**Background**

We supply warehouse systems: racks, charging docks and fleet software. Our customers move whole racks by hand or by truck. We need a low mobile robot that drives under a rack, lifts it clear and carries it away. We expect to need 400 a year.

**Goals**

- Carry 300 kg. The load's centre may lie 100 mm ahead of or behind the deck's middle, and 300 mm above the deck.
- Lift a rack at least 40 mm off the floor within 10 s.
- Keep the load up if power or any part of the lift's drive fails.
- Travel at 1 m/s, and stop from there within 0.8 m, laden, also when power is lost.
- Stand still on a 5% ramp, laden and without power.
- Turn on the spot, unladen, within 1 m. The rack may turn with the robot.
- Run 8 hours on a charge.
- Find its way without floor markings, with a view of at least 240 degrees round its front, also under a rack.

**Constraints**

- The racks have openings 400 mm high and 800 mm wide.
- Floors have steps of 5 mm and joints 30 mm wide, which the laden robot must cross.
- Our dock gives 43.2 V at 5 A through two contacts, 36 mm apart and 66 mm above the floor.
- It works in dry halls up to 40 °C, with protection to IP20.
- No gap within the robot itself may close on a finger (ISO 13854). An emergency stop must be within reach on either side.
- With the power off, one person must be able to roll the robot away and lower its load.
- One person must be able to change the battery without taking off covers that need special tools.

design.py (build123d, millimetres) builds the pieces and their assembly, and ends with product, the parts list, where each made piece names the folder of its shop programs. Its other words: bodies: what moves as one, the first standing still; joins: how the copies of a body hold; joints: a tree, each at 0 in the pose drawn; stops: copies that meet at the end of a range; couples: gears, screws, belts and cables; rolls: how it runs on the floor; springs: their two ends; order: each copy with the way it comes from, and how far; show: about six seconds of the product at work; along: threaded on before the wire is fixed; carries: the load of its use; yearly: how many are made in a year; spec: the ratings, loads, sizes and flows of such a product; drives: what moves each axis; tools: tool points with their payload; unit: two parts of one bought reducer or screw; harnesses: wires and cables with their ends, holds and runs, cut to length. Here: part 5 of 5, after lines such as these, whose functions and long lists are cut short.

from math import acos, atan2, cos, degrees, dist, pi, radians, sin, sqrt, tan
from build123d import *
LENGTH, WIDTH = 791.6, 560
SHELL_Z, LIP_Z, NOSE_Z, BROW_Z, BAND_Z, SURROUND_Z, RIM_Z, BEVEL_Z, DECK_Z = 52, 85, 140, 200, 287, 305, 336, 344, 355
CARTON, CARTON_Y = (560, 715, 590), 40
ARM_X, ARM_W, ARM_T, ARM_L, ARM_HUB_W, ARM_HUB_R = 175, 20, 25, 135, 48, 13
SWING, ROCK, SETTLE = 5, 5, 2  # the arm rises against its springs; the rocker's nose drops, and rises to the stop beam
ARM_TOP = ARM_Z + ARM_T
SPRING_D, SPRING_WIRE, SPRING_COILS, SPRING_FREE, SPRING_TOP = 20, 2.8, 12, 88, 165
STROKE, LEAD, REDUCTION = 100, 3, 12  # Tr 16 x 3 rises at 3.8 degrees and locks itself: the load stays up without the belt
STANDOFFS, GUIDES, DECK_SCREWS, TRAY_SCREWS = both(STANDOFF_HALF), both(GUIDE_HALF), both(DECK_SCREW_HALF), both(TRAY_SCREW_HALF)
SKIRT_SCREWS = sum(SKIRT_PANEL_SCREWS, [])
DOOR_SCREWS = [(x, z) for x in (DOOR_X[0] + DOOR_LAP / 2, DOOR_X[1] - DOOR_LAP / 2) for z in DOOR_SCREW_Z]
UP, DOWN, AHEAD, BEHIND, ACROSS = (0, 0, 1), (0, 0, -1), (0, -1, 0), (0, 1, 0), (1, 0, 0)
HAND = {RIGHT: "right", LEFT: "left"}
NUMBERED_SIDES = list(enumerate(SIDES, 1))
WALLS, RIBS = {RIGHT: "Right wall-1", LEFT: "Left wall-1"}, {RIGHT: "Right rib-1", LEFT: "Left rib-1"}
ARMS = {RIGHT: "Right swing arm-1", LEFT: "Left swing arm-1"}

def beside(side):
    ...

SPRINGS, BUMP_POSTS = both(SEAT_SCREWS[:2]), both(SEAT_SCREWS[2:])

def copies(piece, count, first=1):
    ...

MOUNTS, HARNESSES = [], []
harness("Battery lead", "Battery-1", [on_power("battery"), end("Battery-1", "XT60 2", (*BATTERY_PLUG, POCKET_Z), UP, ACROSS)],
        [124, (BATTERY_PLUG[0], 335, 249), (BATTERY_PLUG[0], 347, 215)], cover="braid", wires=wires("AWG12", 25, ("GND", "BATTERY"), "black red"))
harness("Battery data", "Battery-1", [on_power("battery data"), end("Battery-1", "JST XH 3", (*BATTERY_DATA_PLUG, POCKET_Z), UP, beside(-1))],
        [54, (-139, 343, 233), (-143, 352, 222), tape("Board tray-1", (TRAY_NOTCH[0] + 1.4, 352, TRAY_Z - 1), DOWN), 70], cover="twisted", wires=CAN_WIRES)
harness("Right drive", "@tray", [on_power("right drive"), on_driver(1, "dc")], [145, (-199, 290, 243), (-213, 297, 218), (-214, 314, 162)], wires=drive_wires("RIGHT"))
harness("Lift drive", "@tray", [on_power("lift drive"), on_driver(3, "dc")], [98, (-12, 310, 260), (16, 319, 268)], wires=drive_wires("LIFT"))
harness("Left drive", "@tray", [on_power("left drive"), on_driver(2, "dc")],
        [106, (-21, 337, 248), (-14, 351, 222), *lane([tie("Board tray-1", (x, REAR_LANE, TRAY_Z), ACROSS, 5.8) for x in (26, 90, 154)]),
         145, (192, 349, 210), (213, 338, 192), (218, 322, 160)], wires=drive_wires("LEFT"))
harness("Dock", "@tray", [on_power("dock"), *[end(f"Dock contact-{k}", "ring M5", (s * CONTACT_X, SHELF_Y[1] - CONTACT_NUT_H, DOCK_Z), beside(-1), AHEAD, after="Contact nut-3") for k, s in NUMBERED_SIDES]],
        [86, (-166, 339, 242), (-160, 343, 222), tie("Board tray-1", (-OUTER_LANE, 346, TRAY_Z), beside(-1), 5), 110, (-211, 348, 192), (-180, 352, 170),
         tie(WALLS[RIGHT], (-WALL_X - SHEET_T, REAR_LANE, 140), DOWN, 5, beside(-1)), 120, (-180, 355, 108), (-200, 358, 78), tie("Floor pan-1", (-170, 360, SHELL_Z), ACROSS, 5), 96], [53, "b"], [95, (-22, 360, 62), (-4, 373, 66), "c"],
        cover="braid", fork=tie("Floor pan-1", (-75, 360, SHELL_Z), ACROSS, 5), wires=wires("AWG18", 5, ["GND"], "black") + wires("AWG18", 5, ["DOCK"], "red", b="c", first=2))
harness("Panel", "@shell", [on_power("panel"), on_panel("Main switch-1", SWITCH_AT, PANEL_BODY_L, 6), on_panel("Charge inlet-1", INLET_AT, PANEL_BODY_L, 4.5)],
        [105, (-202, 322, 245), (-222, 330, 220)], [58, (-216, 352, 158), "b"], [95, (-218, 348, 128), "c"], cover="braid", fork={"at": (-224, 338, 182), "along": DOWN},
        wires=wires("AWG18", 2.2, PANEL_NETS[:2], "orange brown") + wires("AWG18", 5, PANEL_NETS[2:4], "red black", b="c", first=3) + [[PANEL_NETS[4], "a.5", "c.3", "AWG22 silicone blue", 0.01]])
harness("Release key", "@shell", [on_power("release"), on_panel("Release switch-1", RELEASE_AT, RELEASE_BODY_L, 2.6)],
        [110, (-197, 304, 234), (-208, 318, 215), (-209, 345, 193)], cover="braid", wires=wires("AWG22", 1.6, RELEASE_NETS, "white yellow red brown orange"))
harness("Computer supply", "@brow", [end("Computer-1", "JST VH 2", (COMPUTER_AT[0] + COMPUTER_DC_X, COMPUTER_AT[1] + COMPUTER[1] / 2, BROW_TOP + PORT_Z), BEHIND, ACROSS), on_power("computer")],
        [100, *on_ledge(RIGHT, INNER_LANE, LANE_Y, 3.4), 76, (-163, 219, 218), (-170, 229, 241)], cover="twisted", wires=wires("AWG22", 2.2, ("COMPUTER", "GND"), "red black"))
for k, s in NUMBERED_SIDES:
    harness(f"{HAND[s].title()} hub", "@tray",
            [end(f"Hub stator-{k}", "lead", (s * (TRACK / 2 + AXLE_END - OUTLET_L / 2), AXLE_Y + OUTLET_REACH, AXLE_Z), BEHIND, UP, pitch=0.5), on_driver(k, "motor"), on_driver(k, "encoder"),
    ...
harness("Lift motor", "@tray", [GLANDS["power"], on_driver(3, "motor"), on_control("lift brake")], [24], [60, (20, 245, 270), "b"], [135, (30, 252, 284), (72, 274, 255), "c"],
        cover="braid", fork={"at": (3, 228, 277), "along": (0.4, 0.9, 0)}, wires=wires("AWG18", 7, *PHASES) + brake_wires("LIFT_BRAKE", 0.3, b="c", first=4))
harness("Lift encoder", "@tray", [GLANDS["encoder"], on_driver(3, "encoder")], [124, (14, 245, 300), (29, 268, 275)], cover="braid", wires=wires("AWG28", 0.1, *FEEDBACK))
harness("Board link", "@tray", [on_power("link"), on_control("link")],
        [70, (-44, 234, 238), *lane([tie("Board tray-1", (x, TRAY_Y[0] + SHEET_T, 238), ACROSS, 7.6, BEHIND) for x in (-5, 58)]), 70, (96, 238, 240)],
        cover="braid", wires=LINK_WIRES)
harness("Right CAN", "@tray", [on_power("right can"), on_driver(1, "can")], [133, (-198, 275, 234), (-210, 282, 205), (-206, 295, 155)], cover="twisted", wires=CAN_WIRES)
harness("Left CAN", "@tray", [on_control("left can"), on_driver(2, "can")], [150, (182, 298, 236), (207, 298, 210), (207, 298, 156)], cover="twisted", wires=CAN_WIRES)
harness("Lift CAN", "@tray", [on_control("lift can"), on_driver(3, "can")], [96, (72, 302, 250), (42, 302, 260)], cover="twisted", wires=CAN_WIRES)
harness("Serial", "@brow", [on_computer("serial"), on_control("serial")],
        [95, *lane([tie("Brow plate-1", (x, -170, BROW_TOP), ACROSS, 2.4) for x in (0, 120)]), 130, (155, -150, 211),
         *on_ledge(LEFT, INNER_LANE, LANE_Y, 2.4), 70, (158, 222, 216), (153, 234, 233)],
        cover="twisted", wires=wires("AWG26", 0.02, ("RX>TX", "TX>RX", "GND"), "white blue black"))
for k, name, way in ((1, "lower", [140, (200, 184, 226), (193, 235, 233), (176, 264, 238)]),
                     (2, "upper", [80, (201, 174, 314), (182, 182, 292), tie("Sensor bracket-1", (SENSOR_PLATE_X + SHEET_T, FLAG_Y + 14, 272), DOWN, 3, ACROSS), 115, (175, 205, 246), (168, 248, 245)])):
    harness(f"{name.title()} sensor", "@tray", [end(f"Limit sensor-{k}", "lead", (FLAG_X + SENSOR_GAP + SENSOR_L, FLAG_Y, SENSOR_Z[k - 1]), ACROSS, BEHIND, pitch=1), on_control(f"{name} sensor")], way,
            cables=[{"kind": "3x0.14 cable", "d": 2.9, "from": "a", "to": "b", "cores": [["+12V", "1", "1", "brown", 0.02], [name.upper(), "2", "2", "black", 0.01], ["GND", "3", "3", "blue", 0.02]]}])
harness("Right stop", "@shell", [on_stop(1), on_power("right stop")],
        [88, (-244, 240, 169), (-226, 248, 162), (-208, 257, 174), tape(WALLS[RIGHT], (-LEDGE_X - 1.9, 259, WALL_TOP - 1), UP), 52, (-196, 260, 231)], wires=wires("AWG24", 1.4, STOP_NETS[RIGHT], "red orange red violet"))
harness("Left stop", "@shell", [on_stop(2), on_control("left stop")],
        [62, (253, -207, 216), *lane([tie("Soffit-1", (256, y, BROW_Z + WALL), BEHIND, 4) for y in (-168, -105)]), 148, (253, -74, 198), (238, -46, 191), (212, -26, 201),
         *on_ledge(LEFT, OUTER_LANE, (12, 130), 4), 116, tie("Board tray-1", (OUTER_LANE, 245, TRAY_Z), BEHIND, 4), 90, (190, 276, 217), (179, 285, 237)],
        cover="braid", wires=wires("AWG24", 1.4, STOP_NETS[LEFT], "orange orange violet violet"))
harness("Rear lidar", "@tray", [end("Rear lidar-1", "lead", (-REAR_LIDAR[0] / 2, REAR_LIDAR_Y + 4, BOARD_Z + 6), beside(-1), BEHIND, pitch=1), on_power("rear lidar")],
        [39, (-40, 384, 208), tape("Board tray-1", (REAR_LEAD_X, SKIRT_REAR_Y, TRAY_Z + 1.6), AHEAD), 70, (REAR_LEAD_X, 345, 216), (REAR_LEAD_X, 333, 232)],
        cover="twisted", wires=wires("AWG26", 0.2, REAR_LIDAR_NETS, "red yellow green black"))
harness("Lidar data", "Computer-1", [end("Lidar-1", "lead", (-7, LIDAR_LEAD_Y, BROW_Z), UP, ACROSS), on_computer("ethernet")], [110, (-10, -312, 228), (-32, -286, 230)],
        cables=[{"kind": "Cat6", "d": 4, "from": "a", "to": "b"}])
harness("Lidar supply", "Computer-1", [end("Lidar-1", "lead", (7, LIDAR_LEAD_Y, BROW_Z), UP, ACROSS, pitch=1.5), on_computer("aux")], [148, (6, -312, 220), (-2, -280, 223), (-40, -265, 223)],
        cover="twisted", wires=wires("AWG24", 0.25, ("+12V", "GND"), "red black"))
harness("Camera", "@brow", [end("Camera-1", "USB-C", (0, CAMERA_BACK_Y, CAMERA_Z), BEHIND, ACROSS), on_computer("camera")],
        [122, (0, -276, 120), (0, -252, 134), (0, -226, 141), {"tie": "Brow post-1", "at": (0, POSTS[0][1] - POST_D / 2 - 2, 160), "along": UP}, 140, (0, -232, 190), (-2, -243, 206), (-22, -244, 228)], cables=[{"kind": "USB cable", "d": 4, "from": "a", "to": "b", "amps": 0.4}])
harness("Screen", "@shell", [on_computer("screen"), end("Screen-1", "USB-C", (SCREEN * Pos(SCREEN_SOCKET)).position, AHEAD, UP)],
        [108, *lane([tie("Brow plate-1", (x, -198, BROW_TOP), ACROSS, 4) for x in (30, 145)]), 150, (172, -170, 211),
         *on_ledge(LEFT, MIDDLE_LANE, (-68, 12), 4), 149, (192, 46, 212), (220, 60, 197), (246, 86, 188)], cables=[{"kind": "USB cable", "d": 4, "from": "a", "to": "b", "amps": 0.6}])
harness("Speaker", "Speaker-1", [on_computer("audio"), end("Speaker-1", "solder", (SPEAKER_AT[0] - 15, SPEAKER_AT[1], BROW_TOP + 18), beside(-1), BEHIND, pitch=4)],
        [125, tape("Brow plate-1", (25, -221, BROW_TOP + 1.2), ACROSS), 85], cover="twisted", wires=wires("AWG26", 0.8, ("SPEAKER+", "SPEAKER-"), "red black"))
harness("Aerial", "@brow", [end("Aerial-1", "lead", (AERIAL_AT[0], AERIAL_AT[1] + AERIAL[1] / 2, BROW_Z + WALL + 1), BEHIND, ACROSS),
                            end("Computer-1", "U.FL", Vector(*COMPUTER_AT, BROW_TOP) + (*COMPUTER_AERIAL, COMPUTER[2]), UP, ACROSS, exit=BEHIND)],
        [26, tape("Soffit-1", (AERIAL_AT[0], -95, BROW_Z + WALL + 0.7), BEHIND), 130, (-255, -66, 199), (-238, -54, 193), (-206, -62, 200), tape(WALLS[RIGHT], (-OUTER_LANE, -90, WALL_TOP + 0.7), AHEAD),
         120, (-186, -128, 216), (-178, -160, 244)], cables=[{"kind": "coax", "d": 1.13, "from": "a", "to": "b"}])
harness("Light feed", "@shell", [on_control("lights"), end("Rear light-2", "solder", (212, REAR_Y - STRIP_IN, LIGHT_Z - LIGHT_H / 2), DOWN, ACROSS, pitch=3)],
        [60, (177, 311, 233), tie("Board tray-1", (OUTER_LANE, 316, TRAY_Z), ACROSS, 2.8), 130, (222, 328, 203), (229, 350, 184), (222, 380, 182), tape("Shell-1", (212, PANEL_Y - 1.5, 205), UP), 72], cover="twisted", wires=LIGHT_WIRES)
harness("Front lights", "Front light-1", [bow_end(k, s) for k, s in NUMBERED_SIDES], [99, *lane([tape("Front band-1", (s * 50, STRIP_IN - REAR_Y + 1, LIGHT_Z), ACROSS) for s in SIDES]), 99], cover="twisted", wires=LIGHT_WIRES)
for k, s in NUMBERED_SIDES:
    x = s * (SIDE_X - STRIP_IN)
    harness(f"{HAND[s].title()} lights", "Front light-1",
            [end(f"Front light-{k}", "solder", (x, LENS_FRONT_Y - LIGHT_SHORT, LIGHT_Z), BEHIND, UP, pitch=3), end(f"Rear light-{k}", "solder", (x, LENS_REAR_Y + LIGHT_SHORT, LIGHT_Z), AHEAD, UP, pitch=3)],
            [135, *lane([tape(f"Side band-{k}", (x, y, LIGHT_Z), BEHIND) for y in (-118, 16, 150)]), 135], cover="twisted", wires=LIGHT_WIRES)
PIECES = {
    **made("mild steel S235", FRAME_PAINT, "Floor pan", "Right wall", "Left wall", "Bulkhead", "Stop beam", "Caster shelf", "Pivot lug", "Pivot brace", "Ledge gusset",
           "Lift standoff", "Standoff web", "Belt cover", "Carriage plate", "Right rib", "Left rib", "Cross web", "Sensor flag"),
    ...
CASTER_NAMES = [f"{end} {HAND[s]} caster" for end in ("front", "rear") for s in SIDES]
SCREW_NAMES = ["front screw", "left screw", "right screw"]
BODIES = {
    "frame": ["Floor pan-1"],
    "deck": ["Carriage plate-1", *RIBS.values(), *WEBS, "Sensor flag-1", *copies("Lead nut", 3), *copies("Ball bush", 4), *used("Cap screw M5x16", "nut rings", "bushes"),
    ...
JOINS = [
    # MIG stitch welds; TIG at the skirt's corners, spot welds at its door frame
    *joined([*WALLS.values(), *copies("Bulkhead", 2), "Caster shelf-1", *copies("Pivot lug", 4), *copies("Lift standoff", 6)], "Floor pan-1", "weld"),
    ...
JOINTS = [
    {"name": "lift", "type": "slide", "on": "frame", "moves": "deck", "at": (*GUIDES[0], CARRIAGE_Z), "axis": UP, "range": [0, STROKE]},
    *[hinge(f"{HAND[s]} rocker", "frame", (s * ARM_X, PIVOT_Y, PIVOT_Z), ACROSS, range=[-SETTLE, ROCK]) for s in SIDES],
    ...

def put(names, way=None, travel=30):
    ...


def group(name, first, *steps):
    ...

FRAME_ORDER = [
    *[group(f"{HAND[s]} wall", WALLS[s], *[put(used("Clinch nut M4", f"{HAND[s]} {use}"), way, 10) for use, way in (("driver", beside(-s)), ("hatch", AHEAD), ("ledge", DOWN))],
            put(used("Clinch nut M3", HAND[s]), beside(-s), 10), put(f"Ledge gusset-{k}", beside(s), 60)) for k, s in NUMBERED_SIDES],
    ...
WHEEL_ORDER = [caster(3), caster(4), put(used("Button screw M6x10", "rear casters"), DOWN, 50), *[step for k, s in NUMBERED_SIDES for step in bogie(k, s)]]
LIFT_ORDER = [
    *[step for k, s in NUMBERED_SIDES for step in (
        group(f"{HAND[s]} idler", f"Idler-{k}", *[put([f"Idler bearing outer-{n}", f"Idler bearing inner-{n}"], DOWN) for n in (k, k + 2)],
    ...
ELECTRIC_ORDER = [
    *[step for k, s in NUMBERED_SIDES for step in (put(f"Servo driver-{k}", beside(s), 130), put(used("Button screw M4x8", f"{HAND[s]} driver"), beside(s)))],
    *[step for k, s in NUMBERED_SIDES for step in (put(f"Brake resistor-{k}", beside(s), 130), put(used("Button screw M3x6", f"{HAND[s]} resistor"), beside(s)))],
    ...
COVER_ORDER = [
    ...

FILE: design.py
    group("skirt", "@rear skirt-1", put("@door frame", AHEAD), put("@side skirt-1", beside(-1)), put("@front skirt-1", ACROSS), put("@side skirt-2", ACROSS),
          put("Fuse door-1", BEHIND), put(copies("Door screw", len(DOOR_SCREWS)), BEHIND)),
    group("deck", "Deck plate-1", put("Deck rim-1", UP), put("Deck mat-1", UP), put("@skirt", DOWN), put(copies("Skirt washer", len(SKIRT_SCREWS)), UP), put(copies("Skirt screw", len(SKIRT_SCREWS)), UP)),
    # With the deck screwed down and raised, spacers in the slot centre the skirt in the surround, and its screws are tightened from above
    put("@deck", UP, 160), put(copies("Sunk screw M6x12", len(DECK_SCREWS)), UP),
    put("Carton-1", UP),
]

product = {
    "name": "Under-ride lifting robot, 300 kg",
    "yearly": 400,
    "pieces": PIECES,
    "bodies": BODIES,
    "joins": JOINS,
    "joints": JOINTS,
    "stops": [  # in use the limit sensors halt the lift just short of its buffers
        {"joint": "lift", "at": 0, "between": ["Ball bush-1", "Buffer-1"]},
        {"joint": "lift", "at": STROKE, "between": ["Ball bush-1", "Buffer-5"]},
        *[{"joint": f"{HAND[s]} {lever}", "at": at, "between": between} for k, s in NUMBERED_SIDES for lever, at, between in (
            ("arm", 0, [ARMS[s], f"Droop nut-{2 * k}"]), ("arm", SWING, [f"Bump pad-{2 * k - 1}", f"Bump post-{k}"]),
            ("rocker", -SETTLE, [f"Rest pad-{k}", "Stop beam-1"]), ("rocker", ROCK, [f"Bump pad-{2 * k}", WALLS[s]]))]],
    "couples": [
        *[{"follows": name, "drive": "lift", "ratio": -360 / LEAD, "between": [f"Lead screw-{k}", f"Lead nut-{k}"], "unit": True} for k, name in enumerate(SCREW_NAMES, 1)],
        {"follows": "reducer output", "drive": "front screw", "ratio": 1, "between": ["Motor pulley-1", "Screw pulley-1"], "belt": "Belt-1"},
        *[{"follows": f"{HAND[s]} idler", "drive": f"{HAND[s]} screw", "between": [f"Idler-{k}", f"Screw pulley-{4 - k}"], "belt": "Belt-1", "crossed": True} for k, s in NUMBERED_SIDES],
        {"follows": "lift rotor", "drive": "reducer output", "ratio": REDUCTION, "between": ["Reducer input-1", "Reducer output-1"], "unit": True}],
    "springs": [{"copy": f"Spring-{k}", "from": [f"{HAND[x / ARM_X]} rocker", (x, y, SPRING_TOP)], "to": [f"{HAND[x / ARM_X]} arm", (x, y, ARM_TOP)]} for k, (x, y) in enumerate(SPRINGS, 1)],
    "rolls": {"along": AHEAD, "wheels": [*[[f"{HAND[s]} wheel", f"Tyre-{k}"] for k, s in NUMBERED_SIDES], *[[f"{name} wheel", f"Caster wheel-{k}"] for k, name in enumerate(CASTER_NAMES, 1)]]},
    "drives": [
        # 0.64 N m through 12:1 and the belt (0.85), and a lead of 3 (0.39 at a friction of 0.1), gives 5.3 kN; the driver limits the current
        {"joint": "lift", "by": ["Lift motor-1", "Lift rotor-1"], "rated": 4500, "peak": 6000, "speed": 3000 / 60 / REDUCTION * LEAD, "brake": True},
        *[{"joint": f"{HAND[s]} wheel", "by": [f"Hub stator-{k}", f"Hub rotor-{k}"], "rated": 9, "peak": 18, "speed": 820, "brake": True} for k, s in NUMBERED_SIDES]],
    "tools": [{"on": "Deck plate-1", "at": (0, CARTON_Y, DECK_Z), "payload_kg": 300}],
    "carries": [{"on": ["Deck mat-1"], "newtons": 2943}],
    "harnesses": HARNESSES,
    "order": FRAME_ORDER + WHEEL_ORDER + LIFT_ORDER + ELECTRIC_ORDER + COVER_ORDER,
    "show": [{"light": True, "seconds": 0.4}, {"move": {"lift": STROKE}, "seconds": 1.8}, {"move": {"roll": 500}, "seconds": 2}, {"move": {"lift": 0}, "seconds": 1.8}],
    "spec": {"size": [WIDTH, LENGTH, None], "grams": 65000, "volts": 38.4, "watts": 120, "run_hours": 8, "ip": 20},
}
